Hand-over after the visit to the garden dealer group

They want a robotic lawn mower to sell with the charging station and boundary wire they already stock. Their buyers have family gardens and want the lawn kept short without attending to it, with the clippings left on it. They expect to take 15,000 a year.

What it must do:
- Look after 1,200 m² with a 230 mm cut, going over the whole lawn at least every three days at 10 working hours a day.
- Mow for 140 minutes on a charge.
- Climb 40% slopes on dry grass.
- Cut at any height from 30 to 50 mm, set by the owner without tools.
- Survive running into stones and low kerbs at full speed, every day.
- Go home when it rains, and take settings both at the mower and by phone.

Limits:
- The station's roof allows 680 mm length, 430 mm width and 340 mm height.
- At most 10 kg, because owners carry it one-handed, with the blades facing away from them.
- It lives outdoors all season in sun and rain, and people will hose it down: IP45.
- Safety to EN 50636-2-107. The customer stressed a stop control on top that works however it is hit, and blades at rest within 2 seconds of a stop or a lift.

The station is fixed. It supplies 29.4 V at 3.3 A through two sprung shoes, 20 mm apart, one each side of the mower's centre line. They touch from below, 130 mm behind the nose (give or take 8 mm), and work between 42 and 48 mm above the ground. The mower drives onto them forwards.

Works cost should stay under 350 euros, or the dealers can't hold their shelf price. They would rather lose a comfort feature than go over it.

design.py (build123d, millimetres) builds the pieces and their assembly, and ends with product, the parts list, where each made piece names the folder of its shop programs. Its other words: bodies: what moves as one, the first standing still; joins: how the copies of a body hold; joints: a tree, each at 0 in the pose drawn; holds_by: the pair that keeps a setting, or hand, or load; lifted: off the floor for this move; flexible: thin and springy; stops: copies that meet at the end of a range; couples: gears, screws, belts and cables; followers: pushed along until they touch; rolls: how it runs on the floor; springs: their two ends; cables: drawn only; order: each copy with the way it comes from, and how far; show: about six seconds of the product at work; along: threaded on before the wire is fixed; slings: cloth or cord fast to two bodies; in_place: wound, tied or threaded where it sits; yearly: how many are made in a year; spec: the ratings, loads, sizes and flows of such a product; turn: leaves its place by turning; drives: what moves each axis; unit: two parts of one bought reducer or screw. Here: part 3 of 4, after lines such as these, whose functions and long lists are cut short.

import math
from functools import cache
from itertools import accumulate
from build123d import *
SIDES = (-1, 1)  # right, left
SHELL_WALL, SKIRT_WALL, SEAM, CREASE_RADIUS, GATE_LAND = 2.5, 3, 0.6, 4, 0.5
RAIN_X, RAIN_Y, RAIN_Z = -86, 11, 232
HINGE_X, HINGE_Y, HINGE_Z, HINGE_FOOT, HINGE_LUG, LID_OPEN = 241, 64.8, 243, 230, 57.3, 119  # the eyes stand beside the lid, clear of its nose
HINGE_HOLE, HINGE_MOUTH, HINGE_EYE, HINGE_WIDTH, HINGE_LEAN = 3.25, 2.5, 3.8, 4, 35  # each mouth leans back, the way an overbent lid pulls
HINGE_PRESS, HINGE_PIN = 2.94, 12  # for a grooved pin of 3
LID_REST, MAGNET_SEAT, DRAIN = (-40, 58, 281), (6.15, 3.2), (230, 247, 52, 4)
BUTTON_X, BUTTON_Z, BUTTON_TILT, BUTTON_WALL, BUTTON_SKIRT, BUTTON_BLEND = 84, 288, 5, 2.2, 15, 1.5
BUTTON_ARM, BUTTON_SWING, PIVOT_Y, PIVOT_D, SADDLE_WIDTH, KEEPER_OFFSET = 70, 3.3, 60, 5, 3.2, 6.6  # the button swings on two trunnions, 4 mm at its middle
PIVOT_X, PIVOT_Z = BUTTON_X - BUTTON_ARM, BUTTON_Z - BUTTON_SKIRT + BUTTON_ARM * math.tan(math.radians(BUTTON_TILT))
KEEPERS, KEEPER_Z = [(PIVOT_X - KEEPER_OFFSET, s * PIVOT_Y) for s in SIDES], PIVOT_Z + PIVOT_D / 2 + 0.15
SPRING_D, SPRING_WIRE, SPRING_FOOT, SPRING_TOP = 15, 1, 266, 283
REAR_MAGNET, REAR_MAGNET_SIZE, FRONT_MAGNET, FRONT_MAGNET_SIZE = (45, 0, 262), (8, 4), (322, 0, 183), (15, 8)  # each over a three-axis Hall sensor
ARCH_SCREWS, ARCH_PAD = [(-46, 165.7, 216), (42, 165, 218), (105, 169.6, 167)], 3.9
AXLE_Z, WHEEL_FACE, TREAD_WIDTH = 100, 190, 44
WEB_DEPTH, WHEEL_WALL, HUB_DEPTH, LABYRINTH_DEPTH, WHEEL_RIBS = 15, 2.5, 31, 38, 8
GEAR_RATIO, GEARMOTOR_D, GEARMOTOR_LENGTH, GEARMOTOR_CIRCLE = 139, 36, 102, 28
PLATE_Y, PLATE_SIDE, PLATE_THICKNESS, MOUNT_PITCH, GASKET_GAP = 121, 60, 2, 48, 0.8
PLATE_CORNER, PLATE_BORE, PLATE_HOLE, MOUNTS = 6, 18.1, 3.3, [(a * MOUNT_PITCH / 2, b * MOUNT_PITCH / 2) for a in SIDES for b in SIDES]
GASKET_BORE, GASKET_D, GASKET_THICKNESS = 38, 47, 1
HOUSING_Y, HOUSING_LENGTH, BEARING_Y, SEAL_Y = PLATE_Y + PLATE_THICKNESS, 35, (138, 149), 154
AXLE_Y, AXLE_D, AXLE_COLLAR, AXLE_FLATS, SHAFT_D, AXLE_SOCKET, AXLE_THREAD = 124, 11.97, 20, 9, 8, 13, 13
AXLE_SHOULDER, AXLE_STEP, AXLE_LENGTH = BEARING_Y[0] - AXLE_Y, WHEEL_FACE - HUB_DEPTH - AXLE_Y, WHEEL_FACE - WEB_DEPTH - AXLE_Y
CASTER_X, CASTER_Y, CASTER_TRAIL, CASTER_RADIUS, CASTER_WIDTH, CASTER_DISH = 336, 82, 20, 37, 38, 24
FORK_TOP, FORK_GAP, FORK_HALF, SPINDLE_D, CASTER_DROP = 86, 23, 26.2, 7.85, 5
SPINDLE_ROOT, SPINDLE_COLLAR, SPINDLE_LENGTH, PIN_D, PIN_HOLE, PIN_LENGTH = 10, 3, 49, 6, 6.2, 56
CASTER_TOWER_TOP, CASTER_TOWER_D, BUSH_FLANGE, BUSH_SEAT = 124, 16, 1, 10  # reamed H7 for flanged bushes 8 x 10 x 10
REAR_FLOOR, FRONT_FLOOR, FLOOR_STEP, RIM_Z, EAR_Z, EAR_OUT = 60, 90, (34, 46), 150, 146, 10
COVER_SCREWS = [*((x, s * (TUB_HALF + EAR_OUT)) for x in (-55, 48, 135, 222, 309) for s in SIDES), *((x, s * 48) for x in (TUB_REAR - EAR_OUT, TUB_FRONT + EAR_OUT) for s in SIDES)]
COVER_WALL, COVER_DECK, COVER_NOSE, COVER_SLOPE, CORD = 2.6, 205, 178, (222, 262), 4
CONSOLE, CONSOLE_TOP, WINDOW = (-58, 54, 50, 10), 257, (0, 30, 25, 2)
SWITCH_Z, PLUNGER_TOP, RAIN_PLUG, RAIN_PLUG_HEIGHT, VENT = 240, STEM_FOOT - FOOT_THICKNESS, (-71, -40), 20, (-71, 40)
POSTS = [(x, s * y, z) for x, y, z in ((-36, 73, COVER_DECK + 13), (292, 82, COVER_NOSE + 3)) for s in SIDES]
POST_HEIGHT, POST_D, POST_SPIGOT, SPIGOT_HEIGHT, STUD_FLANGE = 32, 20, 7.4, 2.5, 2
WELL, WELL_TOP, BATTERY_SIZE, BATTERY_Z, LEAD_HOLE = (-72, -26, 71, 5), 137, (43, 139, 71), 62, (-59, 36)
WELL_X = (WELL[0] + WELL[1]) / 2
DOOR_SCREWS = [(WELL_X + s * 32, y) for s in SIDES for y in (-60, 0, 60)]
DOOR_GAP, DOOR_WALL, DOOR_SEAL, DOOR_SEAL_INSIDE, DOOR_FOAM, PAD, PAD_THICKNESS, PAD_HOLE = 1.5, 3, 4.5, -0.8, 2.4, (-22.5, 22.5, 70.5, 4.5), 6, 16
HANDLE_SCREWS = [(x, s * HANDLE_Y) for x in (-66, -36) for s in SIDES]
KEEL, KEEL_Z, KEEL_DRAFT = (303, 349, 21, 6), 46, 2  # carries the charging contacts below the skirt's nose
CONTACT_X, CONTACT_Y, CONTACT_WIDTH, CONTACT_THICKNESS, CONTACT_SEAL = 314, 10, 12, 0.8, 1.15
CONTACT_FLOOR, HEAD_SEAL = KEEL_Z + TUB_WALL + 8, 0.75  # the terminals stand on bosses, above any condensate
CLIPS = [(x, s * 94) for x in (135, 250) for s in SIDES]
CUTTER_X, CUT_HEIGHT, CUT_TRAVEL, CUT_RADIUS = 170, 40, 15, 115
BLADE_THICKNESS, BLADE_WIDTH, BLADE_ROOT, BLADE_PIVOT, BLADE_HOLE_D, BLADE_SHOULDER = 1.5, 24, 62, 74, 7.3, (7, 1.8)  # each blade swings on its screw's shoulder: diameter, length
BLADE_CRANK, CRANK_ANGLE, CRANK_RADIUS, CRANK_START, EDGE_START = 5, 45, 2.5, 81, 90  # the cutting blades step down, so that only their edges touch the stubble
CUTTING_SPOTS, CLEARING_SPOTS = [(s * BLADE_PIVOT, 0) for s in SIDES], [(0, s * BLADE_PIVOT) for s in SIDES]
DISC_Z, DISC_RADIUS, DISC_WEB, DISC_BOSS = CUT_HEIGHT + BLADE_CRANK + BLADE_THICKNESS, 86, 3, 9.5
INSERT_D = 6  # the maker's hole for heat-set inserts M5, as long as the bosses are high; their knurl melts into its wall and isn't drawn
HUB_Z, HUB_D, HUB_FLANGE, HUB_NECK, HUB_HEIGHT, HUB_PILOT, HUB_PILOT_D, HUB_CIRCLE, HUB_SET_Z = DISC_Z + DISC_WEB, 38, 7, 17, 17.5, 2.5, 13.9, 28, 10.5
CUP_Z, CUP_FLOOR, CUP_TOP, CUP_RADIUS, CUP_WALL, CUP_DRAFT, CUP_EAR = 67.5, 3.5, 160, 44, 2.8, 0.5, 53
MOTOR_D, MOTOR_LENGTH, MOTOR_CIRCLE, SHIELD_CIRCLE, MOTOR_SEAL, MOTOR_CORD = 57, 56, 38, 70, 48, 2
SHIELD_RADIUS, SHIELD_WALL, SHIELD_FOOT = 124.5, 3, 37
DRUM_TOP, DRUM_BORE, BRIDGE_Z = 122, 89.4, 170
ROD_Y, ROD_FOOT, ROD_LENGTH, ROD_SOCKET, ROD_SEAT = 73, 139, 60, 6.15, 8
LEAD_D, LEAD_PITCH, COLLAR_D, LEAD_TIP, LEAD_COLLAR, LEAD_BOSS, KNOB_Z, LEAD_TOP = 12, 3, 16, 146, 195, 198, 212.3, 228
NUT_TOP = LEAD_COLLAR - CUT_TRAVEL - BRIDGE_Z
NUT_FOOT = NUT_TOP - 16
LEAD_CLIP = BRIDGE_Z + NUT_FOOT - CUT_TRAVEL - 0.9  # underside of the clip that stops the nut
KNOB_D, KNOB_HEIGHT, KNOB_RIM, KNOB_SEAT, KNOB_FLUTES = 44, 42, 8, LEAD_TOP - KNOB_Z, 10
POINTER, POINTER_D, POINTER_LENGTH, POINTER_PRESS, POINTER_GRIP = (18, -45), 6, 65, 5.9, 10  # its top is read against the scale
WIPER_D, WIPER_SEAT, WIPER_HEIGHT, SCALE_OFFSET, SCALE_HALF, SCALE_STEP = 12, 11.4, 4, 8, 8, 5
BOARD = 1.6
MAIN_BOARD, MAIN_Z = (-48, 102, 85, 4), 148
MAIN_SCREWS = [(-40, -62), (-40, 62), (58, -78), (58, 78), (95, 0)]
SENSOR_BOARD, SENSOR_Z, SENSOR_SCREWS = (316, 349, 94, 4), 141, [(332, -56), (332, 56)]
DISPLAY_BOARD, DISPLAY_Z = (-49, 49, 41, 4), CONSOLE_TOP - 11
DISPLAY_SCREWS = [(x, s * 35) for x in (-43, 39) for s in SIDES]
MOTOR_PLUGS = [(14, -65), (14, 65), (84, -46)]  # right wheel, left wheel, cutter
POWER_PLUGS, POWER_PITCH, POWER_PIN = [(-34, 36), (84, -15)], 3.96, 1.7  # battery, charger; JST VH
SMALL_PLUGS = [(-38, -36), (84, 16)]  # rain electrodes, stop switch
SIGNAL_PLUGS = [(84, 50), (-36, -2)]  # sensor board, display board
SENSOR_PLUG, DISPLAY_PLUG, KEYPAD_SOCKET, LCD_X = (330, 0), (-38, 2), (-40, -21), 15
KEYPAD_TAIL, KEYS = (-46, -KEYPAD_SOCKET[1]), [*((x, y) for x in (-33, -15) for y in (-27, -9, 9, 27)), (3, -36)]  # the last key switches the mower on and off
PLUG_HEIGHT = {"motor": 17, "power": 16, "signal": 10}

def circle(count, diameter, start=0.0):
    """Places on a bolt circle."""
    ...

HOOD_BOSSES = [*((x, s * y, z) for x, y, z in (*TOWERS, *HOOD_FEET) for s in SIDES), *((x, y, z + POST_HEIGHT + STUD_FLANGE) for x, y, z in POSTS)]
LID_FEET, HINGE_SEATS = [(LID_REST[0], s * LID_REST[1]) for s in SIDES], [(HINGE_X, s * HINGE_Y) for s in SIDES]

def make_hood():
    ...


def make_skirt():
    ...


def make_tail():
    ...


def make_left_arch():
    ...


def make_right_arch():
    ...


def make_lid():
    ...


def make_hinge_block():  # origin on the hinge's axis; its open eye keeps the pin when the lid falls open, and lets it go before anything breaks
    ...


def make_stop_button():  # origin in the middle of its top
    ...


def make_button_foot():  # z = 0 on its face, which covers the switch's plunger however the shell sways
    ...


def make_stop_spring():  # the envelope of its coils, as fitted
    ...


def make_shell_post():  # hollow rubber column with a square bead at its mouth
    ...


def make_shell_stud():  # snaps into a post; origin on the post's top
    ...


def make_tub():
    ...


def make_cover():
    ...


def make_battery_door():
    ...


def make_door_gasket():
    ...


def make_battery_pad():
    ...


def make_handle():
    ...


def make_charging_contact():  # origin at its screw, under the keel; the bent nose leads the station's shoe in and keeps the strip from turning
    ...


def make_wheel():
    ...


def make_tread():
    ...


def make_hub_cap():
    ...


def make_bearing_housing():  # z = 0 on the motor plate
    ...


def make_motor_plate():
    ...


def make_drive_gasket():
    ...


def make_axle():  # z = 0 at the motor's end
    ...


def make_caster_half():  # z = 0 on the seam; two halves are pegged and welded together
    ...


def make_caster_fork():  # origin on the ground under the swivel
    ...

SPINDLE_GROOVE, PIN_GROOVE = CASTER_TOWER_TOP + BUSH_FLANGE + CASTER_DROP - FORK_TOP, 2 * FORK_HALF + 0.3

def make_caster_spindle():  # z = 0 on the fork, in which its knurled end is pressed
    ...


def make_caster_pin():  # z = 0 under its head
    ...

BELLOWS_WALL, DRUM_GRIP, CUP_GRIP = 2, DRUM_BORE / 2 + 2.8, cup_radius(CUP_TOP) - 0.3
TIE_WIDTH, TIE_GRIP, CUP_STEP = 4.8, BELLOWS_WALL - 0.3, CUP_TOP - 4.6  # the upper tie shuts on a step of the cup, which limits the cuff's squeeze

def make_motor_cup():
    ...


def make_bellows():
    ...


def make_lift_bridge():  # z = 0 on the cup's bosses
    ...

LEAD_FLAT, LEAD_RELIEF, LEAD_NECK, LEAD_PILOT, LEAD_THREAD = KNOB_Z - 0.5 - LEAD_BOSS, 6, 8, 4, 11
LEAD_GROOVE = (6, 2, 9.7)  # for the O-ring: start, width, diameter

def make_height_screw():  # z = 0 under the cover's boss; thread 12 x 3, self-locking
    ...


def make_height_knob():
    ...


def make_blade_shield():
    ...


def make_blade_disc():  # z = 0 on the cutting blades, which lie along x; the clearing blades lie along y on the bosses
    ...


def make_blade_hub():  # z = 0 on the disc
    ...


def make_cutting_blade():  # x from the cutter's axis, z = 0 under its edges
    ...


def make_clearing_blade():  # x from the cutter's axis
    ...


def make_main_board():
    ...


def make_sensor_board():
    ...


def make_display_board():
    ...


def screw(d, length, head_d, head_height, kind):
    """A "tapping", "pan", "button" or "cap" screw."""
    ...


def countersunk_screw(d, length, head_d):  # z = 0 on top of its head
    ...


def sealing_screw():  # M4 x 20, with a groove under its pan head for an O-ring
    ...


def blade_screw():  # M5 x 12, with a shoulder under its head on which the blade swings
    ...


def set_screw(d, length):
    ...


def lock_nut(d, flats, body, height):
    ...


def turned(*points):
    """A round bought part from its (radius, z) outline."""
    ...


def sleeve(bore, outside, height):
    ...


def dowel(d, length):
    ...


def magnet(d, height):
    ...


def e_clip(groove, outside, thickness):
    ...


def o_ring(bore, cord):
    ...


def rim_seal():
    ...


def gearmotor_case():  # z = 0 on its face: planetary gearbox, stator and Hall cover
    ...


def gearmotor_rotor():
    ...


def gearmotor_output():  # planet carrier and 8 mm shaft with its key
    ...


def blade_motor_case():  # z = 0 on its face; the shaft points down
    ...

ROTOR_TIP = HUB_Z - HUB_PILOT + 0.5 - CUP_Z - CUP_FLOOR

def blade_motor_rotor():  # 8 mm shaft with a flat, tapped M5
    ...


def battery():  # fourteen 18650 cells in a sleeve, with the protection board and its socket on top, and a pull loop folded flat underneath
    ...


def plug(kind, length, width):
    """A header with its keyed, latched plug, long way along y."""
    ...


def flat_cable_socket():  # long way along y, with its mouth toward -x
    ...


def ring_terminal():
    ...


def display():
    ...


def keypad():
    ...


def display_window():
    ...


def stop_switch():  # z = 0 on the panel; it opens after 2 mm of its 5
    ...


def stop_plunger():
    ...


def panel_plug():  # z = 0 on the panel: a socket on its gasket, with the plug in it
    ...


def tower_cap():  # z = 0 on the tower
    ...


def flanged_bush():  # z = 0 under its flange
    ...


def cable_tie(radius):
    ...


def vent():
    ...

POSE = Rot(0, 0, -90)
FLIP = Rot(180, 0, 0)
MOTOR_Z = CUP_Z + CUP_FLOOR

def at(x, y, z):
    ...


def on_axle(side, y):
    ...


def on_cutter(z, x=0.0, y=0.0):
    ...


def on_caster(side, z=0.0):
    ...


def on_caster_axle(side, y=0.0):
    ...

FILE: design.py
if __name__ == "__main__":
    housing_screw, mount_screw = screw(4.2, 13, 8, 3.49, "tapping"), screw(4.2, 16, 8, 3.49, "tapping")
    small_screw, large_washer = screw(2.9, 9.5, 5.5, 2.41, "tapping"), sleeve(4.3, 12, 1)
    m3_screw, m4_screw, m5_screw, m6_screw, pan_screw = screw(3, 6, 5.5, 3, "cap"), screw(4, 10, 7.6, 2.2, "button"), screw(5, 12, 9.5, 2.75, "button"), screw(6, 12, 10.5, 3.3, "button"), screw(4, 12, 8, 3.1, "pan")
    m4_nut, m5_insert, small_magnet = lock_nut(4, 7, 3.2, 5), turned((2.5, -DISC_BOSS), (INSERT_D / 2, -DISC_BOSS), (INSERT_D / 2, 0), (2.5, 0)), magnet(6, 3)
    motor_plug, power_plug, small_plug, signal_plug = plug("motor", 16, 8), plug("power", 12, 8), plug("signal", 7.5, 6), plug("signal", 22.5, 6)
    assembly = Compound(children=[
        POSE * make_tub(),  # Chassis tub-1
        POSE * make_cover(),  # Chassis cover-1
        at(0, 0, RIM_Z + CORD / 4) * rim_seal(),  # Rim seal-1
        *[at(x, y, EAR_Z + 3) * housing_screw for x, y in COVER_SCREWS],  # Cover screw
        POSE * make_handle(),  # Carrying handle-1
        *[at(x, y, REAR_FLOOR - 3) * FLIP * housing_screw for x, y in HANDLE_SCREWS],  # Handle screw
        at(WELL_X, 0, BATTERY_Z) * battery(),  # Battery-1
        at(WELL_X, 0, WELL_TOP - PAD_THICKNESS) * make_battery_pad(),  # Battery pad-1
        POSE * make_battery_door(),  # Battery door-1
        at(0, 0, REAR_FLOOR - DOOR_GAP) * make_door_gasket(),  # Door gasket-1
        *[at(x, y, REAR_FLOOR - DOOR_GAP - DOOR_WALL) * FLIP * housing_screw for x, y in DOOR_SCREWS],  # Door screw

        *[on_axle(s, PLATE_Y) * gearmotor_case() for s in SIDES],  # Wheel gearmotor
        *[on_axle(s, PLATE_Y) * gearmotor_rotor() for s in SIDES],  # Wheel gearmotor rotor
        *[on_axle(s, PLATE_Y) * gearmotor_output() for s in SIDES],  # Wheel gearmotor output
        *[on_axle(s, PLATE_Y) * make_motor_plate() for s in SIDES],  # Motor plate
        *[on_axle(s, HOUSING_Y) * Pos(x, y) * m3_screw for s in SIDES for x, y in circle(4, GEARMOTOR_CIRCLE, 45)],  # Gearmotor screw, thread lock
        *[on_axle(s, y) * make_drive_gasket() for s in SIDES for y in (PLATE_Y - GASKET_THICKNESS, HOUSING_Y)],  # Drive gasket
        *[on_axle(s, HOUSING_Y) * make_bearing_housing() for s in SIDES],  # Bearing housing
        *[on_axle(s, HOUSING_Y + 4) * Pos(x, y) * mount_screw for s in SIDES for x, y in MOUNTS],  # Mount screw
        *[on_axle(s, y) * sleeve(15.1, 21, 5) for s in SIDES for y in BEARING_Y],  # Wheel bearing outer ring
        *[on_axle(s, y) * sleeve(12, 14.9, 5) for s in SIDES for y in BEARING_Y],  # Wheel bearing inner ring
        *[on_axle(s, SEAL_Y) * turned((8.5, 0), (10.55, 0), (10.55, 4), (7, 4), (5.9, 1.6), (6.6, 1.2), (7.6, 3), (8.5, 3)) for s in SIDES],  # Shaft seal
        *[on_axle(s, AXLE_Y) * make_axle() for s in SIDES],  # Axle
        *[on_axle(s, WHEEL_FACE) * make_wheel() for s in SIDES],  # Wheel
        *[on_axle(s, WHEEL_FACE) * make_tread() for s in SIDES],  # Tread
        *[on_axle(s, WHEEL_FACE - WEB_DEPTH) * sleeve(6.4, 18, 1.6) for s in SIDES],  # Wheel washer
        *[on_axle(s, WHEEL_FACE - WEB_DEPTH + 1.6) * m6_screw for s in SIDES],  # Wheel screw, thread lock
        *[on_axle(s, WHEEL_FACE) * make_hub_cap() for s in SIDES],  # Hub cap

        *[on_caster(s, z) * turn * flanged_bush() for s in SIDES for z, turn in ((FRONT_FLOOR, Location()), (CASTER_TOWER_TOP, FLIP))],  # Caster bush
        *[on_caster(s) * make_caster_fork() for s in SIDES],  # Caster fork
        *[on_caster(s, FORK_TOP) * make_caster_spindle() for s in SIDES],  # Caster spindle
        *[on_caster(s, FORK_TOP + SPINDLE_GROOVE) * e_clip(7, 14, 0.9) for s in SIDES],  # Spindle clip
        *[on_caster(s, FORK_TOP + SPINDLE_LENGTH) * small_magnet for s in SIDES],  # Lift magnet
        *[on_caster(s, CASTER_TOWER_TOP) * tower_cap() for s in SIDES],  # Tower cap
        *[on_caster_axle(s, -FORK_HALF) * make_caster_pin() for s in SIDES],  # Caster pin
        *[on_caster_axle(s, PIN_GROOVE - FORK_HALF) * e_clip(5, 11, 0.7) for s in SIDES],  # Pin clip
        *[on_caster_axle(s) * turn * make_caster_half() for s in SIDES for turn in (Location(), FLIP)],  # Caster wheel half

        on_cutter(0) * make_motor_cup(),  # Motor cup-1
        on_cutter(0) * make_bellows(),  # Bellows-1
        on_cutter(DRUM_TOP - 6.5) * cable_tie(DRUM_GRIP + TIE_GRIP),  # Lower bellows tie-1
        on_cutter(CUP_TOP - 3 - TIE_WIDTH) * cable_tie(CUP_GRIP + TIE_GRIP),  # Upper bellows tie-1
        on_cutter(MOTOR_Z - 0.375 * MOTOR_CORD) * o_ring(MOTOR_SEAL, MOTOR_CORD),  # Blade motor O-ring-1
        on_cutter(MOTOR_Z) * blade_motor_case(),  # Blade motor-1
        on_cutter(MOTOR_Z) * blade_motor_rotor(),  # Blade motor rotor-1
        *[on_cutter(CUP_Z, x, y) * FLIP * m4_screw for x, y in circle(4, MOTOR_CIRCLE)],  # Blade motor screw, thread lock
        on_cutter(0) * make_blade_shield(),  # Blade shield-1
        *[on_cutter(CUP_Z - SHIELD_WALL, x, y) * FLIP * housing_screw for x, y in circle(4, SHIELD_CIRCLE, 45)],  # Shield screw
        on_cutter(HUB_Z) * make_blade_hub(),  # Blade hub-1
        on_cutter(HUB_Z + HUB_SET_Z, 0, 8.5) * Rot(-90, 0, 0) * set_screw(4, 5),  # Hub set screw, thread lock-1
        on_cutter(HUB_Z - HUB_PILOT - 1) * sleeve(5.3, 10, 1),  # Hub washer-1
        on_cutter(HUB_Z - HUB_PILOT - 1) * FLIP * m5_screw,  # Hub screw, thread lock-1
        on_cutter(DISC_Z) * make_blade_disc(),  # Blade disc-1
        *[on_cutter(DISC_Z, x, y) * FLIP * m4_screw for x, y in circle(3, HUB_CIRCLE, 30)],  # Disc screw, thread lock
        *[on_cutter(CUT_HEIGHT) * Rot(0, 0, turn) * make_cutting_blade() for turn in (180, 0)],  # Cutting blade
        *[on_cutter(DISC_Z + DISC_BOSS) * Rot(0, 0, turn) * make_clearing_blade() for turn in (-90, 90)],  # Clearing blade
        *[on_cutter(DISC_Z - BLADE_SHOULDER[1], x, y) * FLIP * blade_screw() for x, y in CUTTING_SPOTS],  # Blade screw, thread lock
        *[on_cutter(DISC_Z + DISC_BOSS + BLADE_SHOULDER[1], x, y) * blade_screw() for x, y in CLEARING_SPOTS],  # Blade screw, thread lock
        *[on_cutter(DISC_Z + DISC_BOSS, x, y) * m5_insert for x, y in CUTTING_SPOTS],  # Blade insert
        *[on_cutter(DISC_Z, x, y) * FLIP * m5_insert for x, y in CLEARING_SPOTS],  # Blade insert
        on_cutter(BRIDGE_Z) * make_lift_bridge(),  # Lift bridge-1
        *[on_cutter(BRIDGE_Z + 3, 0, s * CUP_EAR) * housing_screw for s in SIDES],  # Bridge screw
        on_cutter(BRIDGE_Z, *POINTER) * dowel(POINTER_D, POINTER_LENGTH),  # Height pointer-1
        on_cutter(COVER_DECK, *POINTER) * turned((3.6, 0), (WIPER_D / 2, 0), (WIPER_D / 2, WIPER_HEIGHT - 1), (4.4, WIPER_HEIGHT - 1), (3.4, WIPER_HEIGHT), (2.85, WIPER_HEIGHT), (3.6, 2)),  # Pointer wiper-1
        on_cutter(ROD_FOOT, 0, ROD_Y) * dowel(6, ROD_LENGTH),  # Guide rod-1
        on_cutter(LEAD_BOSS) * make_height_screw(),  # Height screw-1
        on_cutter(LEAD_CLIP) * e_clip(7, 14, 0.9),  # Height screw clip-1
        on_cutter(LEAD_BOSS + LEAD_GROOVE[0] + LEAD_GROOVE[1] / 2) * o_ring(9.5, 1.5),  # Height screw O-ring-1
        on_cutter(KNOB_Z) * make_height_knob(),  # Height knob-1
        on_cutter(KNOB_Z + KNOB_SEAT + 3) * m5_screw,  # Knob screw, thread lock-1

        at(0, 0, MAIN_Z) * make_main_board(),  # Main board-1
        at(0, 0, SENSOR_Z) * make_sensor_board(),  # Sensor board-1
        at(0, 0, DISPLAY_Z) * FLIP * make_display_board(),  # Display board-1
        *[at(x, y, MAIN_Z + BOARD) * small_screw for x, y in MAIN_SCREWS],  # Board screw
        *[at(x, y, SENSOR_Z + BOARD) * small_screw for x, y in SENSOR_SCREWS],  # Board screw
        *[at(x, y, DISPLAY_Z - BOARD) * FLIP * small_screw for x, y in DISPLAY_SCREWS],  # Board screw
        *[at(x, y, MAIN_Z + BOARD) * motor_plug for x, y in MOTOR_PLUGS[:2]],  # Motor plug
        at(*MOTOR_PLUGS[2], MAIN_Z + BOARD) * plug("motor", 19, 8),  # Blade motor plug-1
        *[at(x, y, MAIN_Z + BOARD) * power_plug for x, y in POWER_PLUGS],  # Power plug
        *[at(x, y, MAIN_Z + BOARD) * small_plug for x, y in SMALL_PLUGS],  # Small plug
        *[at(x, y, MAIN_Z + BOARD) * signal_plug for x, y in SIGNAL_PLUGS],  # Signal plug
        at(*SENSOR_PLUG, SENSOR_Z + BOARD) * signal_plug,  # Signal plug-3
        at(0, 0, DISPLAY_Z) * FLIP * Pos(*DISPLAY_PLUG, BOARD) * signal_plug,  # Signal plug-4
        at(0, 0, DISPLAY_Z) * FLIP * Pos(*KEYPAD_SOCKET, BOARD) * flat_cable_socket(),  # Keypad socket-1
        at(LCD_X, 0, DISPLAY_Z) * display(),  # Display-1
        at(0, 0, CONSOLE_TOP) * keypad(),  # Keypad-1
        at(0, 0, CONSOLE_TOP) * display_window(),  # Keypad window-1
        at(BUTTON_X, 0, SWITCH_Z) * stop_switch(),  # Stop switch-1
        at(BUTTON_X, 0, SWITCH_Z) * stop_plunger(),  # Stop switch plunger-1
        at(*RAIN_PLUG, COVER_DECK) * panel_plug(),  # Rain plug-1
        at(*VENT, COVER_DECK) * vent(),  # Vent-1
        *[at(CONTACT_X, s * CONTACT_Y, KEEL_Z) * make_charging_contact() for s in SIDES],  # Charging contact
        *[at(CONTACT_X, s * CONTACT_Y, KEEL_Z + CONTACT_SEAL / 2) * o_ring(4, 1.5) for s in SIDES],  # Contact O-ring
        *[at(CONTACT_X, s * CONTACT_Y, KEEL_Z - CONTACT_THICKNESS) * FLIP * sealing_screw() for s in SIDES],  # Contact screw
        *[at(CONTACT_X, s * CONTACT_Y, KEEL_Z - CONTACT_THICKNESS - HEAD_SEAL / 2) * o_ring(4, 1) for s in SIDES],  # Screw head O-ring
        *[at(RAIN_X, s * RAIN_Y, RAIN_Z) * pan_screw for s in SIDES],  # Rain electrode
        *[at(CONTACT_X, s * CONTACT_Y, CONTACT_FLOOR) * ring_terminal() for s in SIDES],  # Ring terminal
        *[at(RAIN_X, s * RAIN_Y, RAIN_Z - SHELL_WALL) * Rot(0, 0, s * 90) * FLIP * ring_terminal() for s in SIDES],  # Ring terminal
        *[at(CONTACT_X, s * CONTACT_Y, CONTACT_FLOOR + 0.8) * sleeve(4.3, 9, 0.5) for s in SIDES],  # Contact wave washer
        *[at(CONTACT_X, s * CONTACT_Y, CONTACT_FLOOR + 1.3) * m4_nut for s in SIDES],  # Terminal nut
        *[at(RAIN_X, s * RAIN_Y, RAIN_Z - SHELL_WALL - 0.8) * FLIP * m4_nut for s in SIDES],  # Terminal nut

        *[at(x, y, z) * make_shell_post() for x, y, z in POSTS],  # Shell post
        *[at(x, y, z + SPIGOT_HEIGHT) * large_washer for x, y, z in POSTS],  # Post washer
        *[at(x, y, z + SPIGOT_HEIGHT + 1) * housing_screw for x, y, z in POSTS],  # Post screw
        *[at(x, y, z + POST_HEIGHT) * make_shell_stud() for x, y, z in POSTS],  # Shell stud
        *[at(x, y, z + POST_HEIGHT - 1) * FLIP * housing_screw for x, y, z in POSTS],  # Stud screw
        POSE * make_hood(),  # Hood-1
        POSE * make_skirt(),  # Skirt-1
        POSE * make_tail(),  # Tail panel-1
        POSE * make_right_arch(),  # Right wheel arch-1
        POSE * make_left_arch(),  # Left wheel arch-1
        *[at(x, y, z - SKIRT_WALL) * FLIP * housing_screw for x, y, z in HOOD_BOSSES[:6]],  # Skirt screw
        *[at(x, y, z - SHELL_WALL) * FLIP * housing_screw for x, y, z in HOOD_BOSSES[6:8]],  # Tail screw
        *[at(x, s * (y - ARCH_PAD), z) * Rot(s * 90, 0, 0) * housing_screw for s in SIDES for x, y, z in ARCH_SCREWS],  # Arch screw
        at(*REAR_MAGNET) * magnet(*REAR_MAGNET_SIZE),  # Bump magnet-1
        at(*FRONT_MAGNET) * magnet(*FRONT_MAGNET_SIZE),  # Front bump magnet-1
        POSE * make_lid(),  # Lid-1
        *[at(x, y, LID_REST[2] + MAGNET_SEAT[1]) * FLIP * small_magnet for x, y in LID_FEET],  # Lid magnet
        *[at(x, y, LID_REST[2] - MAGNET_SEAT[1]) * small_magnet for x, y in LID_FEET],  # Hood magnet
        *[at(x, y, HINGE_Z) * make_hinge_block() for x, y in HINGE_SEATS],  # Hinge block
        *[at(HINGE_X, s * (HINGE_Y + HINGE_WIDTH / 2), HINGE_Z) * Rot(s * 90, 0, 0) * dowel(3, HINGE_PIN) for s in SIDES],  # Hinge pin
        *[at(x, y, HINGE_FOOT - SHELL_WALL) * FLIP * small_screw for x, y in HINGE_SEATS],  # Hinge screw
        at(BUTTON_X, 0, BUTTON_Z) * make_stop_button(),  # Stop button-1
        at(BUTTON_X, 0, SPRING_FOOT) * make_stop_spring(),  # Stop spring-1
        at(BUTTON_X, 0, PLUNGER_TOP) * make_button_foot(),  # Button foot-1
        at(BUTTON_X, 0, PLUNGER_TOP) * FLIP * countersunk_screw(4.2, 16, 8.1),  # Button screw-1
        *[at(x, y, KEEPER_Z) * large_washer for x, y in KEEPERS],  # Keeper washer
        *[at(x, y, KEEPER_Z + 1) * housing_screw for x, y in KEEPERS],  # Keeper screw
    ])


# ---------------------------------------------------------------- The product

def spot(x, y, z):
    """A point or direction of the mower's frame, in the product's."""
    return [y, -x, z]


def copies(name, first, last=None):
    return [f"{name}-{k}" for k in range(first, (last or first) + 1)]


def put(what, way, travel):
    return {"put": [what] if isinstance(what, str) else what, "from": spot(*way), "travel": travel}


def led(what, *moves):
    return {"put": what, "path": [spot(*move) for move in moves]}


def group(name, first, *steps):
    return {"group": name, "steps": [{"put": [first] if isinstance(first, str) else first}, *steps]}


def made(folder, material, finish, **more):
    return {"folder": folder, "material": material, "finish": finish, **more}


def tapped(d, pitch, start, end, male=False):
    return {"male": male, "d": d, "pitch": pitch, "from": list(start), "to": list(end)}


def cable(d, finish, *points):
    """Each point is (x, y, z, direction), on the chassis unless a body is named after it."""
    return {"d": d, "finish": finish, "through": [[p[4] if len(p) > 4 else "chassis", spot(*p[:3]), spot(*p[3])] for p in points]}


UP, DOWN, AHEAD, BACK, LEFT, RIGHT = (0, 0, 1), (0, 0, -1), (1, 0, 0), (-1, 0, 0), (0, 1, 0), (0, -1, 0)
HANDS = ((1, -1, "right"), (2, 1, "left"))  # copy number, side, name
SLATE, GREY, RED, PALE, BLACK = "#59636d plastic", "#77787e plastic", "#d9574a plastic", "#d9d8db plastic", "#26272b plastic"
GEARMOTOR = "brushless motor with planetary gearbox 139:1, 36 mm, 24 V 30 W, Hall encoder, ball bearings, keyed shaft"
BLADE_MOTOR = "brushless motor 57 mm, 24 V 70 W, 3400 rpm, Hall encoder, winding thermistor, two sealed 608 bearings"
BEARING = "ball bearing 6801-2RS, 12 x 21 x 5"
KEYPAD, STOP_SWITCH = "self-adhesive membrane keypad with window, 9 keys", "sealed snap-in stop switch, normally closed, 30 V 1 A, IP67"
MAIN_PLUGS = ["Blade motor plug-1", *(copy for name in ("Motor plug", "Power plug", "Small plug", "Signal plug") for copy in copies(name, 1, 2))]
PLUG_TOP = {kind: MAIN_Z + BOARD + height for kind, height in PLUG_HEIGHT.items()}


def drive_steps(n, side, hand):
    out, inward = (0, side, 0), (0, -side, 0)
    rings = lambda k: [f"Wheel bearing outer ring-{k}", f"Wheel bearing inner ring-{k}"]
    return [group(f"{hand} motor", [f"Wheel gearmotor-{n}", f"Wheel gearmotor rotor-{n}", f"Wheel gearmotor output-{n}"],
                  put(f"Motor plate-{n}", out, 20), put(copies("Gearmotor screw, thread lock", 4 * n - 3, 4 * n), out, 20), put(f"Drive gasket-{2 * n - 1}", inward, 110)),
            put(f"@{hand} motor", out, 110),
            group(f"{hand} housing", f"Bearing housing-{n}", put(rings(2 * n - 1), inward, 25), put(rings(2 * n), out, 15), put(f"Axle-{n}", inward, 55), put(f"Shaft seal-{n}", out, 25)),
            put(f"Drive gasket-{2 * n}", out, 60), put(f"@{hand} housing", out, 60), put(copies("Mount screw", 4 * n - 3, 4 * n), out, 40)]


def wheel_steps(n, side, hand):
    out = (0, side, 0)
    tread = {"put": [f"Tread-{n}"], "in_place": "poured"}  # it is injection moulded over the wheel
    return [group(f"{hand} wheel", f"Wheel-{n}", tread), put(f"@{hand} wheel", out, 40), put(f"Wheel washer-{n}", out, 25), put(f"Wheel screw, thread lock-{n}", out, 35), put(f"Hub cap-{n}", out, 30)]


def caster_steps(n, hand):
    return [put(f"Caster bush-{2 * n - 1}", DOWN, 20), put(f"Caster bush-{2 * n}", UP, 45),
            group(f"{hand} caster wheel", f"Caster wheel half-{2 * n - 1}", put(f"Caster wheel half-{2 * n}", RIGHT, 15)),
            group(f"{hand} caster", f"Caster fork-{n}", put(f"Caster spindle-{n}", UP, 20), put(f"@{hand} caster wheel", DOWN, 60), put(f"Caster pin-{n}", RIGHT, 60), put(f"Pin clip-{n}", BACK, 20)),
            put(f"@{hand} caster", DOWN, 55), put(f"Spindle clip-{n}", BACK, 15), put(f"Lift magnet-{n}", UP, 20), put(f"Tower cap-{n}", UP, 45)]

def wheel_cable(side):
    """It leaves the motor's tail along the axis, so that it follows the motor through the tub's bore."""
    (x, y), tail = MOTOR_PLUGS[side > 0], PLATE_Y - GEARMOTOR_LENGTH
    return cable(5, "black rubber", (0, side * tail, AXLE_Z + 4, (0, -side, 0)), (0, side * (tail - 15.3), AXLE_Z + 19.3, UP), (0, side * tail, AXLE_Z + 34.6, (0, side, 0)), (x - 2, side * 79, AXLE_Z + 34.6, (0.2, side, 0)),
                 (x, side * 95.5, 151, UP), (x, side * 95.5, 171, UP), (x, side * 80.3, 186.3, (0, -side, 0)), (x, y, 171, DOWN), (x, y, PLUG_TOP["motor"], DOWN))


def charge_cable(side, finish):
    (x, y), z = POWER_PLUGS[1], FRONT_FLOOR + 7.5 + 1.3 * side
    return cable(2.2, finish, (CONTACT_X + 17, side * CONTACT_Y, CONTACT_FLOOR + 2.1, AHEAD), (341, side * CONTACT_Y, CONTACT_FLOOR + 13, UP), (338, side * CONTACT_Y, 88, (-0.3, 0, 1)), (318, side * CONTACT_Y - 4, z + 6, (-1, -0.3, 0)),
                 (292, -42 + 8 * side, z + 2, (-0.4, -1, 0)), (*CLIPS[2], z, BACK), (*CLIPS[0], z, BACK),
                 (113, -74 - 2 * side, 122 + side, (-0.2, 0.5, 1)), (112, y - 8 + 2 * side, 166, (0, 0.5, 1)), (x + 14, y + 2 * side, 181, BACK), (x, y + 2 * side, PLUG_TOP["power"], DOWN))


def rain_cable(side):
    """From an electrode to the plug on the cover, with a loop that lets the shell be lifted."""
    x, y = RAIN_PLUG[0] + side, RAIN_PLUG[1]
    across_back = [(RAIN_X + 9, 38, 225, AHEAD), (-68, 26, 222, RIGHT), (-74, -18, 214, (-0.3, -1, 0)), (-81, -40, 213, RIGHT)] if side > 0 else []
    return cable(1.8, "blue rubber", (RAIN_X, side * (RAIN_Y + 17), RAIN_Z - SHELL_WALL - 2.1, (0, side, 0)), *across_back, (x - 6, -68, 214, (0.2, -1, 0)), (x, -88, 232, UP), (x, -62, 250, LEFT), (x, y, COVER_DECK + RAIN_PLUG_HEIGHT, DOWN))


product = {
    "name": "Robotic lawn mower",
    "yearly": 15000,
    "pieces": {
        "Hood": made("hood", "ASA", SLATE),
        "Skirt": made("skirt", "ASA", GREY),
        "Tail panel": made("tail", "ASA", GREY),
        "Left wheel arch": made("left_arch", "ASA", RED),
        "Right wheel arch": made("right_arch", "ASA", RED),
        "Lid": made("lid", "ASA", PALE),
        "Hinge block": made("hinge_block", "acetal (POM)", SLATE),
        "Stop button": made("stop_button", "ASA", "#c43a40 plastic"),
        "Button foot": made("button_foot", "acetal (POM)", BLACK),
        "Stop spring": made("stop_spring", "stainless steel 304", "stainless steel"),
        "Shell post": made("shell_post", "rubber EPDM", "black rubber"),
        "Shell stud": made("shell_stud", "acetal (POM)", BLACK),
        "Chassis tub": made("tub", "PP-GF30", BLACK),
        "Chassis cover": made("cover", "PC-ABS", "#303236 plastic"),
        "Carrying handle": made("handle", "PP-GF30", BLACK),
        "Battery door": made("battery_door", "PP-GF30", BLACK),
        "Door gasket": made("door_gasket", "foam", "black rubber"),
        "Battery pad": made("battery_pad", "foam", "black rubber"),
        "Charging contact": made("charging_contact", "phosphor bronze", "nickel"),
        "Wheel": made("wheel", "PP-GF30", RED),
        "Tread": made("tread", "TPE", "#33353c rubber"),
        "Hub cap": made("hub_cap", "ASA", "#8f9194 plastic"),
        "Bearing housing": made("bearing_housing", "PA6-GF30", BLACK),
        "Motor plate": made("motor_plate", "galvanised steel DX51D", "zinc steel"),
        "Drive gasket": made("drive_gasket", "rubber EPDM", "black rubber"),
        "Axle": made("axle", "stainless steel 303", "stainless steel", threads=[tapped(6, 1, (0, 0, AXLE_LENGTH), (0, 0, AXLE_LENGTH - AXLE_THREAD))]),
        "Caster wheel half": made("caster_half", "PA6", BLACK),
        "Caster fork": made("caster_fork", "PA6-GF30", BLACK),
        "Caster spindle": made("caster_spindle", "stainless steel 304", "stainless steel"),
        "Caster pin": made("caster_pin", "stainless steel 304", "stainless steel"),
        "Motor cup": made("motor_cup", "PP-GF30", BLACK),
        "Bellows": made("bellows", "rubber EPDM", "black rubber"),
        "Lift bridge": made("lift_bridge", "acetal (POM)", "#e8e6df plastic", threads=[tapped(LEAD_D, LEAD_PITCH, (0, 0, NUT_TOP), (0, 0, NUT_FOOT))]),
        "Height screw": made("height_screw", "stainless steel 303", "stainless steel", threads=[tapped(LEAD_D, LEAD_PITCH, (0, 0, LEAD_TIP + LEAD_PILOT - LEAD_BOSS), (0, 0, LEAD_COLLAR - LEAD_BOSS - LEAD_RELIEF), True), tapped(5, 0.8, (0, 0, LEAD_TOP - LEAD_BOSS), (0, 0, LEAD_TOP - LEAD_BOSS - LEAD_THREAD))]),
        "Height knob": made("height_knob", "acetal (POM)", BLACK),
        "Blade shield": made("blade_shield", "PP-GF30", BLACK),
        "Blade disc": made("blade_disc", "PA6-GF30", BLACK),
        "Blade hub": made("blade_hub", "aluminium 6061-T6", "anodised aluminium", threads=[*(tapped(4, 0.7, (x, y, 0), (x, y, HUB_FLANGE)) for x, y in circle(3, HUB_CIRCLE, 30)), tapped(4, 0.7, (0, HUB_NECK / 2, HUB_SET_Z), (0, SHAFT_D / 2, HUB_SET_Z))]),
        "Cutting blade": made("cutting_blade", "stainless steel 420", "stainless steel"),
        "Clearing blade": made("clearing_blade", "stainless steel 420", "stainless steel"),
        "Main board": made("main_board", "FR4", "green"),
        "Sensor board": made("sensor_board", "FR4", "green"),
        "Display board": made("display_board", "FR4", "green"),

        "Wheel gearmotor": {"bought": GEARMOTOR, "material": "steel", "finish": "zinc steel", "grams": 430, "threads": [tapped(3, 0.5, (x, y, 0), (x, y, -6)) for x, y in circle(4, GEARMOTOR_CIRCLE, 45)]},
        "Wheel gearmotor rotor": {"bought": GEARMOTOR, "material": "steel", "finish": "steel", "grams": 75},
        "Wheel gearmotor output": {"bought": GEARMOTOR, "material": "steel", "finish": "steel", "grams": 85},
        "Blade motor": {"bought": BLADE_MOTOR, "material": "steel", "finish": "aluminium", "grams": 430, "threads": [tapped(4, 0.7, (x, y, 0), (x, y, 8)) for x, y in circle(4, MOTOR_CIRCLE)]},
        "Blade motor rotor": {"bought": BLADE_MOTOR, "material": "stainless steel", "finish": "steel", "grams": 170, "threads": [tapped(5, 0.8, (0, 0, ROTOR_TIP), (0, 0, ROTOR_TIP + 13))]},
        "Battery": {"bought": "lithium-ion battery pack 25.2 V 5 Ah, 7S2P 18650, with protection, balancing, thermistor, a 3-way socket and a pull loop", "material": "PVC", "finish": "#2a62c4 plastic", "grams": 730},
        "Wheel bearing outer ring": {"bought": BEARING, "material": "steel", "finish": "steel", "grams": 4},
        "Wheel bearing inner ring": {"bought": BEARING, "material": "steel", "finish": "steel", "grams": 2},
        "Caster bush": {"bought": "flanged plain bush 8 x 10 x 10, dry running", "material": "PA6-GF30", "finish": "#4a4c50 plastic", "grams": 0.6},
        "Shaft seal": {"bought": "radial shaft seal 12 x 21 x 4", "material": "rubber NBR", "finish": "black rubber", "grams": 2},
        "Rim seal": {"bought": "silicone sealing cord 4 mm, 40 Shore A, joined to a ring", "material": "silicone", "finish": "#dfe6e8 rubber", "grams": 18},
        "Height screw O-ring": {"bought": "ORING 9.5x1.5", "material": "rubber EPDM"},
        "Blade motor O-ring": {"bought": "ORING 48x2", "material": "rubber EPDM"},
        "Contact O-ring": {"bought": "ORING 4x1.5", "material": "rubber EPDM"},
        "Screw head O-ring": {"bought": "ORING 4x1", "material": "rubber EPDM"},
        "Pointer wiper": {"bought": "rod wiper seal 6 x 12 x 4", "material": "rubber NBR", "finish": "black rubber", "grams": 0.5},
        "Tower cap": {"bought": "round end cap 15.5 x 25", "material": "rubber EPDM", "finish": "black rubber", "grams": 3},
        **{f"{end} bellows tie": {"bought": "cable tie 4.8 x 370", "material": "PA6", "finish": "#efece2 plastic", "grams": 2, "flexible": True} for end in ("Lower", "Upper")},
        "Rain plug": {"bought": "snap-in panel socket for a 9 mm hole, with plug, 2 ways, IP67", "material": "PA6", "finish": "#17181a plastic", "grams": 4},
        "Vent": {"bought": "snap-in membrane vent for a 9 mm hole, IP67", "material": "PA6", "finish": "#8f9194 plastic", "grams": 1},
        "Display": {"bought": "LCD module 128 x 64, 3.3 V, SPI", "material": "glass", "finish": "#9fb09a plastic", "grams": 22},
        "Keypad": {"bought": KEYPAD, "material": "PET", "finish": "#17181a plastic", "grams": 8},
        "Keypad window": {"bought": KEYPAD, "material": "PET", "finish": "clear", "grams": 2},
        "Stop switch": {"bought": STOP_SWITCH, "material": "PA6", "finish": BLACK, "grams": 6},
        "Stop switch plunger": {"bought": STOP_SWITCH, "material": "PA6", "finish": "#c43a40 plastic", "grams": 1},
        "Motor plug": {"bought": "Micro-Fit 3.0 header and plug, 8 ways, 8 A", "material": "PA6", "finish": "#17181a plastic", "grams": 4},
        "Blade motor plug": {"bought": "Micro-Fit 3.0 header and plug, 10 ways, 8 A", "material": "PA6", "finish": "#17181a plastic", "grams": 5},
        "Keypad socket": {"bought": "flat cable ZIF socket, 8 ways, 1 mm pitch", "material": "PA6", "finish": "#efece2 plastic", "grams": 0.3},
        "Power plug": {"bought": "JST VH header and plug, 3 ways, 10 A", "material": "PA6", "finish": "#efece2 plastic", "grams": 3},
        "Small plug": {"bought": "JST XH header and plug, 2 ways", "material": "PA6", "finish": "#efece2 plastic", "grams": 1},
        "Signal plug": {"bought": "JST XH header and plug, 8 ways", "material": "PA6", "finish": "#efece2 plastic", "grams": 2},
        "Ring terminal": {"bought": "crimp ring terminal M4", "material": "copper", "finish": "tin", "grams": 1},
        **{name: {"bought": "MAGNET 6x3"} for name in ("Lift magnet", "Lid magnet", "Hood magnet")},
        "Bump magnet": {"bought": "MAGNET 8x4"},
        "Front bump magnet": {"bought": "MAGNET 15x8"},
        "Guide rod": {"bought": "ISO2338 6x60"},
        "Height pointer": {"bought": "ISO2338 6x65", "material": "stainless steel", "finish": "stainless steel"},
        "Blade insert": {"bought": "INSERT M5x9.5"},
        "Hinge pin": {"bought": "grooved pin ISO 8745 3 x 12", "material": "stainless steel", "finish": "stainless steel", "grams": 0.6},
        "Spindle clip": {"bought": "DIN6799 7", "material": "stainless steel"},
        "Height screw clip": {"bought": "DIN6799 7", "material": "stainless steel"},
        "Pin clip": {"bought": "DIN6799 5", "material": "stainless steel"},
        "Wheel washer": {"bought": "large washer ISO 7093 M6", "material": "stainless steel", "finish": "stainless steel", "grams": 3},
        **{name: {"bought": "large washer ISO 7093 M4", "material": "stainless steel", "finish": "stainless steel", "grams": 0.8} for name in ("Post washer", "Keeper washer")},
        "Button screw": {"bought": "countersunk tapping screw ISO 14586 4.2 x 16", "material": "stainless steel", "finish": "stainless steel", "grams": 1.4, "threads": [tapped(4.2, -1.4, (0, 0, -2), (0, 0, -16), True)]},
        "Blade screw, thread lock": {"bought": "button head shoulder screw M5 x 12, shoulder 7 x 1.8", "material": "stainless steel", "finish": "stainless steel", "grams": 3, "threads": [tapped(5, 0.8, (0, 0, -BLADE_SHOULDER[1]), (0, 0, -12), True)]},
        "Contact screw": {"bought": "sealing pan head screw M4 x 20, grooved for an O-ring", "material": "stainless steel", "finish": "stainless steel", "grams": 2.6, "threads": [tapped(4, 0.7, (0, 0, -2), (0, 0, -20), True)]},
        **{name: {"bought": size, "material": "stainless steel", "finish": "stainless steel"} for size, names in {
            "TAPPING 4.2x13": ("Cover screw", "Handle screw", "Door screw", "Shield screw", "Bridge screw", "Post screw", "Stud screw", "Skirt screw", "Tail screw", "Arch screw", "Keeper screw"),
            "TAPPING 4.2x16": ("Mount screw",),
            "TAPPING 2.9x9.5": ("Board screw", "Hinge screw"),
            "ISO4762 M3x6": ("Gearmotor screw, thread lock",),
            "ISO4026 M4x5": ("Hub set screw, thread lock",),
            "ISO7380 M4x10": ("Blade motor screw, thread lock", "Disc screw, thread lock"),
            "ISO7380 M5x12": ("Hub screw, thread lock", "Knob screw, thread lock"),
            "ISO7380 M6x12": ("Wheel screw, thread lock",),
            "ISO7045 M4x12": ("Rain electrode",),
            "ISO10511 M4": ("Terminal nut",),
            "DIN137 M4": ("Contact wave washer",),
            "ISO7089 M5": ("Hub washer",)}.items() for name in names},
    },
    "bodies": {
        "chassis": ["Chassis tub-1"],  # the shell counts with it, though it sways some millimetres on its rubber posts when it is bumped
        **{f"{hand} wheel": [*(f"{name}-{n}" for name in ("Wheel gearmotor output", "Axle", "Wheel", "Tread", "Wheel washer", "Wheel screw, thread lock", "Hub cap")), *copies("Wheel bearing inner ring", 2 * n - 1, 2 * n)] for n, _, hand in HANDS},
        **{f"{hand} rotor": [f"Wheel gearmotor rotor-{n}"] for n, _, hand in HANDS},
        **{f"{hand} caster": [f"{name}-{n}" for name in ("Caster fork", "Caster spindle", "Spindle clip", "Lift magnet", "Caster pin", "Pin clip")] for n, _, hand in HANDS},
        **{f"{hand} caster wheel": copies("Caster wheel half", 2 * n - 1, 2 * n) for n, _, hand in HANDS},
        "cutter carrier": ["Motor cup-1", "Blade motor O-ring-1", "Blade motor-1", "Blade shield-1", "Lift bridge-1", "Height pointer-1", "Upper bellows tie-1", *copies("Blade motor screw, thread lock", 1, 4), *copies("Shield screw", 1, 4), *copies("Bridge screw", 1, 2)],
        "cutter": ["Blade motor rotor-1", "Blade hub-1", "Hub set screw, thread lock-1", "Hub washer-1", "Hub screw, thread lock-1", "Blade disc-1", *copies("Disc screw, thread lock", 1, 3),
                   *copies("Blade screw, thread lock", 1, 4), *copies("Blade insert", 1, 4)],
        **{f"{kind} blade {n}": [f"{kind.capitalize()} blade-{n}"] for kind in ("cutting", "clearing") for n in (1, 2)},
        "height knob": ["Height screw-1", "Height screw clip-1", "Height screw O-ring-1", "Height knob-1", "Knob screw, thread lock-1"],
        "lid": ["Lid-1", *copies("Hinge pin", 1, 2), *copies("Lid magnet", 1, 2)],
        "stop button": ["Stop button-1", "Button foot-1", "Button screw-1"],
        "stop plunger": ["Stop switch plunger-1"],
    },
    "joins": [
        *(join for n, _, _ in HANDS for join in (
            [f"Tread-{n}", f"Wheel-{n}", "overmould"], [f"Hub cap-{n}", f"Wheel-{n}", "snap"], [f"Shaft seal-{n}", f"Bearing housing-{n}", "press"],
            [f"Caster spindle-{n}", f"Caster fork-{n}", "press"], [f"Lift magnet-{n}", f"Caster spindle-{n}", "glue"], [f"Caster wheel half-{2 * n - 1}", f"Caster wheel half-{2 * n}", "weld"],
            [f"Spindle clip-{n}", f"Caster spindle-{n}", "snap"], [f"Pin clip-{n}", f"Caster pin-{n}", "snap"], [f"Tower cap-{n}", "Chassis tub-1", "press"],
            [f"Hinge pin-{n}", "Lid-1", "press"], [f"Lid magnet-{n}", "Lid-1", "glue"], [f"Hood magnet-{n}", "Hood-1", "glue"])),
        *(join for k in range(1, 5) for join in (
            [f"Wheel bearing outer ring-{k}", f"Bearing housing-{(k + 1) // 2}", "press"], [f"Wheel bearing inner ring-{k}", f"Axle-{(k + 1) // 2}", "glue"],  # retaining compound
            [f"Caster bush-{k}", "Chassis tub-1", "press"], [f"Shell stud-{k}", f"Shell post-{k}", "snap"])),
        *([name, "Main board-1", "solder"] for name in MAIN_PLUGS),  # only the header is soldered, and its plug latches in it
        ["Signal plug-3", "Sensor board-1", "solder"], ["Signal plug-4", "Display board-1", "solder"], ["Display-1", "Display board-1", "solder"], ["Keypad socket-1", "Display board-1", "solder"],
        ["Height screw clip-1", "Height screw-1", "snap"], ["Bellows-1", "Chassis tub-1", "press"], ["Lower bellows tie-1", "Bellows-1", "clamp"], ["Upper bellows tie-1", "Motor cup-1", "tie"],
        *([name, "Blade disc-1", "press"] for name in copies("Blade insert", 1, 4)),  # pressed in hot
        ["Height pointer-1", "Lift bridge-1", "press"], ["Pointer wiper-1", "Chassis cover-1", "press"], ["Rim seal-1", "Chassis cover-1", "press"],
        ["Bump magnet-1", "Hood-1", "glue"], ["Front bump magnet-1", "Hood-1", "glue"], ["Keypad-1", "Chassis cover-1", "glue"],
        ["Stop switch-1", "Chassis cover-1", "snap"], ["Vent-1", "Chassis cover-1", "snap"], ["Rain plug-1", "Chassis cover-1", "snap"],
    ],
    "joints": [
        *(joint for _, side, hand in HANDS for joint in (
            {"name": f"{hand} wheel", "type": "hinge", "on": "chassis", "moves": f"{hand} wheel", "at": spot(0, side * BEARING_Y[1], AXLE_Z), "axis": spot(*LEFT)},
            {"name": f"{hand} rotor", "type": "hinge", "on": "chassis", "moves": f"{hand} rotor", "at": spot(0, side * 50, AXLE_Z), "axis": spot(*LEFT)},
            {"name": f"{hand} caster", "type": "turn-slide", "on": "chassis", "moves": f"{hand} caster", "at": spot(CASTER_X, side * CASTER_Y, FRONT_FLOOR), "axis": spot(*UP), "range": {"slide": [-CASTER_DROP, 0], "turn": [-180, 180]}, "lifted": True, "holds_by": "load"},  # it swivels without end
            {"name": f"{hand} caster wheel", "type": "hinge", "on": f"{hand} caster", "moves": f"{hand} caster wheel", "at": spot(CASTER_X - CASTER_TRAIL, side * CASTER_Y, CASTER_RADIUS), "axis": spot(*LEFT)})),
        {"name": "cutting height", "type": "slide", "on": "chassis", "moves": "cutter carrier", "at": spot(CUTTER_X, 0, DRUM_TOP), "axis": spot(*UP), "range": [-CUT_TRAVEL, CUT_TRAVEL]},
        {"name": "height knob", "type": "hinge", "on": "chassis", "moves": "height knob", "at": spot(CUTTER_X, 0, COVER_DECK), "axis": spot(*DOWN), "range": [-360 * CUT_TRAVEL / LEAD_PITCH, 360 * CUT_TRAVEL / LEAD_PITCH]},
        {"name": "cutter", "type": "hinge", "on": "cutter carrier", "moves": "cutter", "at": spot(CUTTER_X, 0, MOTOR_Z), "axis": spot(*DOWN)},
        *({"name": f"{kind} blade {n}", "type": "hinge", "on": "cutter", "moves": f"{kind} blade {n}", "at": spot(CUTTER_X + x, y, z), "axis": spot(*DOWN), "holds_by": "load"}  # the disc's spin holds them out
          for kind, z, places in (("cutting", CUT_HEIGHT + BLADE_CRANK, CUTTING_SPOTS), ("clearing", DISC_Z + DISC_BOSS, CLEARING_SPOTS)) for n, (x, y) in enumerate(places, 1)),
        {"name": "lid", "type": "hinge", "on": "chassis", "moves": "lid", "at": spot(HINGE_X, 0, HINGE_Z), "axis": spot(*LEFT), "range": [0, LID_OPEN], "holds_by": "hand"},  # magnets keep it shut, and its weight keeps it open
        {"name": "stop button", "type": "hinge", "on": "chassis", "moves": "stop button", "at": spot(PIVOT_X, 0, PIVOT_Z), "axis": spot(*LEFT), "range": [0, BUTTON_SWING]},
        {"name": "stop plunger", "type": "slide", "on": "chassis", "moves": "stop plunger", "at": spot(BUTTON_X, 0, SWITCH_Z), "axis": spot(*DOWN), "range": [0, 5]},
    ],
    "stops": [
        {"joint": "cutting height", "at": -CUT_TRAVEL, "between": ["Lift bridge-1", "Height screw clip-1"]},
        {"joint": "cutting height", "at": CUT_TRAVEL, "between": ["Lift bridge-1", "Height screw-1"]},
        {"joint": "lid", "at": 0, "between": ["Lid-1", "Hood-1"]},
        {"joint": "lid", "at": LID_OPEN, "between": ["Lid-1", "Hood-1"]},
        {"joint": "stop button", "at": 0, "between": ["Button foot-1", "Hood-1"]},
        {"joint": "stop button", "at": BUTTON_SWING, "between": ["Button foot-1", "Chassis cover-1"]},
        *({"joint": f"{hand} caster.slide", "at": at_end, "between": [f"{name}-{n}", f"Caster bush-{2 * n - k}"]} for n, _, hand in HANDS for at_end, name, k in ((0, "Caster spindle", 1), (-CASTER_DROP, "Spindle clip", 0))),
    ],
    "couples": [
        *({"follows": f"{hand} rotor", "drive": f"{hand} wheel", "ratio": GEAR_RATIO, "between": [f"Wheel gearmotor rotor-{n}", f"Wheel gearmotor output-{n}"], "unit": True} for n, _, hand in HANDS),
        {"follows": "cutting height", "drive": "height knob", "ratio": LEAD_PITCH / 360, "between": ["Lift bridge-1", "Height screw-1"]},
    ],
    "followers": [{"joint": "stop plunger", "between": ["Stop switch plunger-1", "Button foot-1", "Button screw-1"], "toward": -1}],
    "springs": [{"copy": "Stop spring-1", "from": ["chassis", spot(BUTTON_X, 0, SPRING_FOOT)], "to": ["stop button", spot(BUTTON_X, 0, SPRING_TOP)]}],
    "slings": [["Bellows-1", "chassis", "cutter carrier"]],  # a rubber boot, which folds but carries nothing
    "drives": [
        *({"joint": f"{hand} wheel", "by": [f"Wheel gearmotor-{n}", f"Wheel gearmotor rotor-{n}"], "rated": 3, "peak": 7.7, "speed": 216} for n, _, hand in HANDS),
        {"joint": "cutter", "by": ["Blade motor-1", "Blade motor rotor-1"], "rated": 0.15, "peak": 0.3, "speed": 20400},
    ],
    "rolls": {"along": spot(*AHEAD), "wheels": [*([f"{hand} wheel", f"Tread-{n}"] for n, _, hand in HANDS), *([f"{hand} caster wheel", *copies("Caster wheel half", 2 * n - 1, 2 * n)] for n, _, hand in HANDS)]},
    # Rails: battery 25.2 V (29.4 V charged), fused at 10 A; charging contacts 29.4 V 3.3 A, which the station regulates, through a fuse, two diodes and a MOSFET that the controller shuts by the pack's temperature and voltage.
    #   Motor rail 25.2 V, 13 A at peak for under a second, behind a MOSFET with a soft start, which is on only while the stop switch is shut, the stop latch is armed and the controller allows it.
    #   A press on STOP clears that latch, which opens the rail, turns the bridges off and then brakes all three motors without the controller; both stay so until the user starts the mower again.
    #   12 V 0.1 A from a regulator ahead of that MOSFET, for the bridges; 5 V 1 A from a step-down converter (Hall sensors, display board); 3.3 V from a regulator (controller, tilt sensor, sensor board).
    #   The on/off key or the station starts the converter, and the controller holds it on; switched off, the mower draws 0.05 mA.
    # Right and left wheel motor (3.7 A peak) and blade motor (5.6 A peak): a three-phase bridge each, whose current the controller reads; phases and Hall sensors share an 8-core cable and a motor plug.
    #   The blade motor's cable has two more cores, for the thermistor in its winding.
    # Battery with thermistor: 3-core cable with a loop that lets the pack be drawn out and unplugged, first power plug. Charging contacts: two wires, second power plug.
    # Boundary coils, lift sensors and front bump sensor: sensor board, first signal plug. Display, keypad (flat tail in its socket), rear bump sensor and Wi-Fi: display board, second signal plug.
    # Rain electrodes: two wires to the rain plug, and a 2-core cable from there to the first small plug. Stop switch: 2-core cable, second small plug. The cover's three leads have loops that let it be held 120 mm up.
    "cables": [
        *(wheel_cable(side) for side in SIDES),
        cable(5, "black rubber", (CUTTER_X - 21, -8, MOTOR_Z + MOTOR_LENGTH, UP, "cutter carrier"), (CUTTER_X - 24, -14, CUP_TOP - 6, (-0.1, -0.2, 1), "cutter carrier"), (108, -40, 194, (-1, -0.35, 0)), (*MOTOR_PLUGS[2], PLUG_TOP["motor"], DOWN)),
        cable(4.4, "red rubber", (*LEAD_HOLE, BATTERY_Z + BATTERY_SIZE[2] + PLUG_HEIGHT["signal"], UP), (-61, 53, 160, LEFT), (-62, 73, 160, LEFT), (-58, 89, 176, UP), (-52, 73, 192, (0.3, -1, 0)), (-39, 51, 188, (0.4, -1, -0.3)),
              (*POWER_PLUGS[0], PLUG_TOP["power"], DOWN)),
        charge_cable(-1, "black rubber"), charge_cable(1, "red rubber"),
        cable(4, "grey rubber", (*SENSOR_PLUG, SENSOR_Z + BOARD + PLUG_HEIGHT["signal"], UP), (315, 5, 168, (-1, 0.3, 0)), (298, 22, 146, (-0.2, 0.5, -1)), (280, 72, 103, (-0.5, 1, -0.3)), (*CLIPS[3], FRONT_FLOOR + 8, BACK), (*CLIPS[1], FRONT_FLOOR + 8, BACK),
              (113, 76, 122, (-0.2, -0.4, 1)), (112, 57, 162, (0, -0.3, 1)), (98, 51, 177, BACK), (*SIGNAL_PLUGS[0], PLUG_TOP["signal"], DOWN)),
        cable(4, "grey rubber", (*SIGNAL_PLUGS[1], PLUG_TOP["signal"], UP), (-18, -2, 178, AHEAD), (26, -12, 178, AHEAD), (44, -12, 196, UP), (26, -12, 214, BACK), (-18, -2, 214, BACK),
              (DISPLAY_PLUG[0], -DISPLAY_PLUG[1], DISPLAY_Z - BOARD - PLUG_HEIGHT["signal"], UP)),
        cable(3, "yellow rubber", (*SMALL_PLUGS[1], PLUG_TOP["signal"], UP), (72, 16, 172, BACK), (8, 22, 172, BACK), (-4, 20, 184, UP), (8, 18, 196, AHEAD), (70, 0, 196, AHEAD), (BUTTON_X, 0, 210, UP), (BUTTON_X, 0, SWITCH_Z - 22, UP)),
        *(rain_cable(side) for side in SIDES),
        cable(3, "blue rubber", (*RAIN_PLUG, COVER_DECK - 10, DOWN), (-70, -52, 180, (0, -1, -0.5)), (-66, -76, 174, RIGHT), (-52, -90, 174, AHEAD), (-22, -90, 176, AHEAD), (-10, -78, 178, LEFT), (-30, -52, 178, (-0.6, 1, -0.2)), (*SMALL_PLUGS[0], PLUG_TOP["signal"], DOWN)),
        cable(0.3, "white plastic", (*KEYPAD_TAIL, CONSOLE_TOP, DOWN), (KEYPAD_TAIL[0], KEYPAD_TAIL[1], CONSOLE_TOP - 3, DOWN), *((x, KEYPAD_TAIL[1], z, way) for x, z, way in (
            (-53, DISPLAY_Z, DOWN), (-54, 228, DOWN), (-51.5, 225, AHEAD), (-49, 228, UP), (-49, 240, UP), (KEYPAD_SOCKET[0] - 4.2, DISPLAY_Z - BOARD - 0.95, AHEAD)))),
    ],
    "order": [
        {"put": ["Chassis tub-1"]},
        *(step for hand in HANDS for step in drive_steps(*hand)),
        *(step for n, _, hand in HANDS for step in caster_steps(n, hand)),
        put(copies("Contact O-ring", 1, 2), DOWN, 10), put(copies("Charging contact", 1, 2), DOWN, 20), put(copies("Screw head O-ring", 1, 2), DOWN, 10), put(copies("Contact screw", 1, 2), DOWN, 25),
        *(put(copies(name, 1, 2), UP, 110) for name in ("Ring terminal", "Contact wave washer", "Terminal nut")),
        put("Guide rod-1", UP, 30), put("Bellows-1", UP, 45), {"put": ["Lower bellows tie-1"], "in_place": "tied"},
        group("cutter unit", "Motor cup-1", put("Blade motor O-ring-1", UP, 110), put(["Blade motor-1", "Blade motor rotor-1"], UP, 130), put(copies("Blade motor screw, thread lock", 1, 4), DOWN, 30),
              put("Blade hub-1", DOWN, 25), put("Hub set screw, thread lock-1", LEFT, 15), put("Hub washer-1", DOWN, 10), put("Hub screw, thread lock-1", DOWN, 20)),
        put("@cutter unit", UP, 125), {"put": ["Upper bellows tie-1"], "in_place": "tied"},
        group("lift", "Lift bridge-1", put("Height pointer-1", UP, 15), put("Height screw-1", UP, 45), put("Height screw clip-1", BACK, 15), put("Height screw O-ring-1", UP, 30)), put("@lift", UP, 45), put(copies("Bridge screw", 1, 2), UP, 20),
        group("main board", "Main board-1", put(MAIN_PLUGS, UP, 10)), put("@main board", UP, 30),
        group("sensor board", "Sensor board-1", put("Signal plug-3", UP, 10)), put("@sensor board", UP, 30), put(copies("Board screw", 1, 7), UP, 25),
        group("display board", "Display board-1", put(["Signal plug-4", "Keypad socket-1"], DOWN, 10), put("Display-1", UP, 10)),
        group("cover", "Chassis cover-1", put(["Keypad-1", "Keypad window-1"], UP, 10), put("@display board", DOWN, 115), put(copies("Board screw", 8, 11), DOWN, 110), put("Pointer wiper-1", UP, 55),
              put(["Stop switch-1", "Stop switch plunger-1"], UP, 30), put(["Rain plug-1", "Vent-1"], UP, 15), put(copies("Shell post", 1, 4), UP, 15), put(copies("Post washer", 1, 4), UP, 40), put(copies("Post screw", 1, 4), UP, 50), put("Rim seal-1", DOWN, 15)),
        put("@cover", UP, 90), put(copies("Cover screw", 1, len(COVER_SCREWS)), UP, 25), put("Height knob-1", UP, 25), put("Knob screw, thread lock-1", UP, 35),
        put("Battery pad-1", DOWN, 85), put("Battery-1", DOWN, 90), group("door", "Battery door-1", put("Door gasket-1", UP, 10)), put("@door", DOWN, 15), put(copies("Door screw", 1, len(DOOR_SCREWS)), DOWN, 20),
        put("Carrying handle-1", DOWN, 15), put(copies("Handle screw", 1, 4), DOWN, 30),
        *(step for hand in HANDS for step in wheel_steps(*hand)),
        put("Blade shield-1", DOWN, 35), put(copies("Shield screw", 1, 4), DOWN, 40),
        group("blade disc", "Blade disc-1", put(copies("Blade insert", 1, 2), UP, 15), put(copies("Blade insert", 3, 4), DOWN, 15), put(copies("Cutting blade", 1, 2), DOWN, 10), put(copies("Clearing blade", 1, 2), UP, 10),
              put(copies("Blade screw, thread lock", 1, 2), DOWN, 20), put(copies("Blade screw, thread lock", 3, 4), UP, 20)),
        put("@blade disc", DOWN, 25), put(copies("Disc screw, thread lock", 1, 3), DOWN, 20),
        group("lid", "Lid-1", put(copies("Lid magnet", 1, 2), DOWN, 10), put("Hinge pin-1", RIGHT, 20), put("Hinge pin-2", LEFT, 20), put("Hinge block-1", RIGHT, 10), put("Hinge block-2", LEFT, 10)),
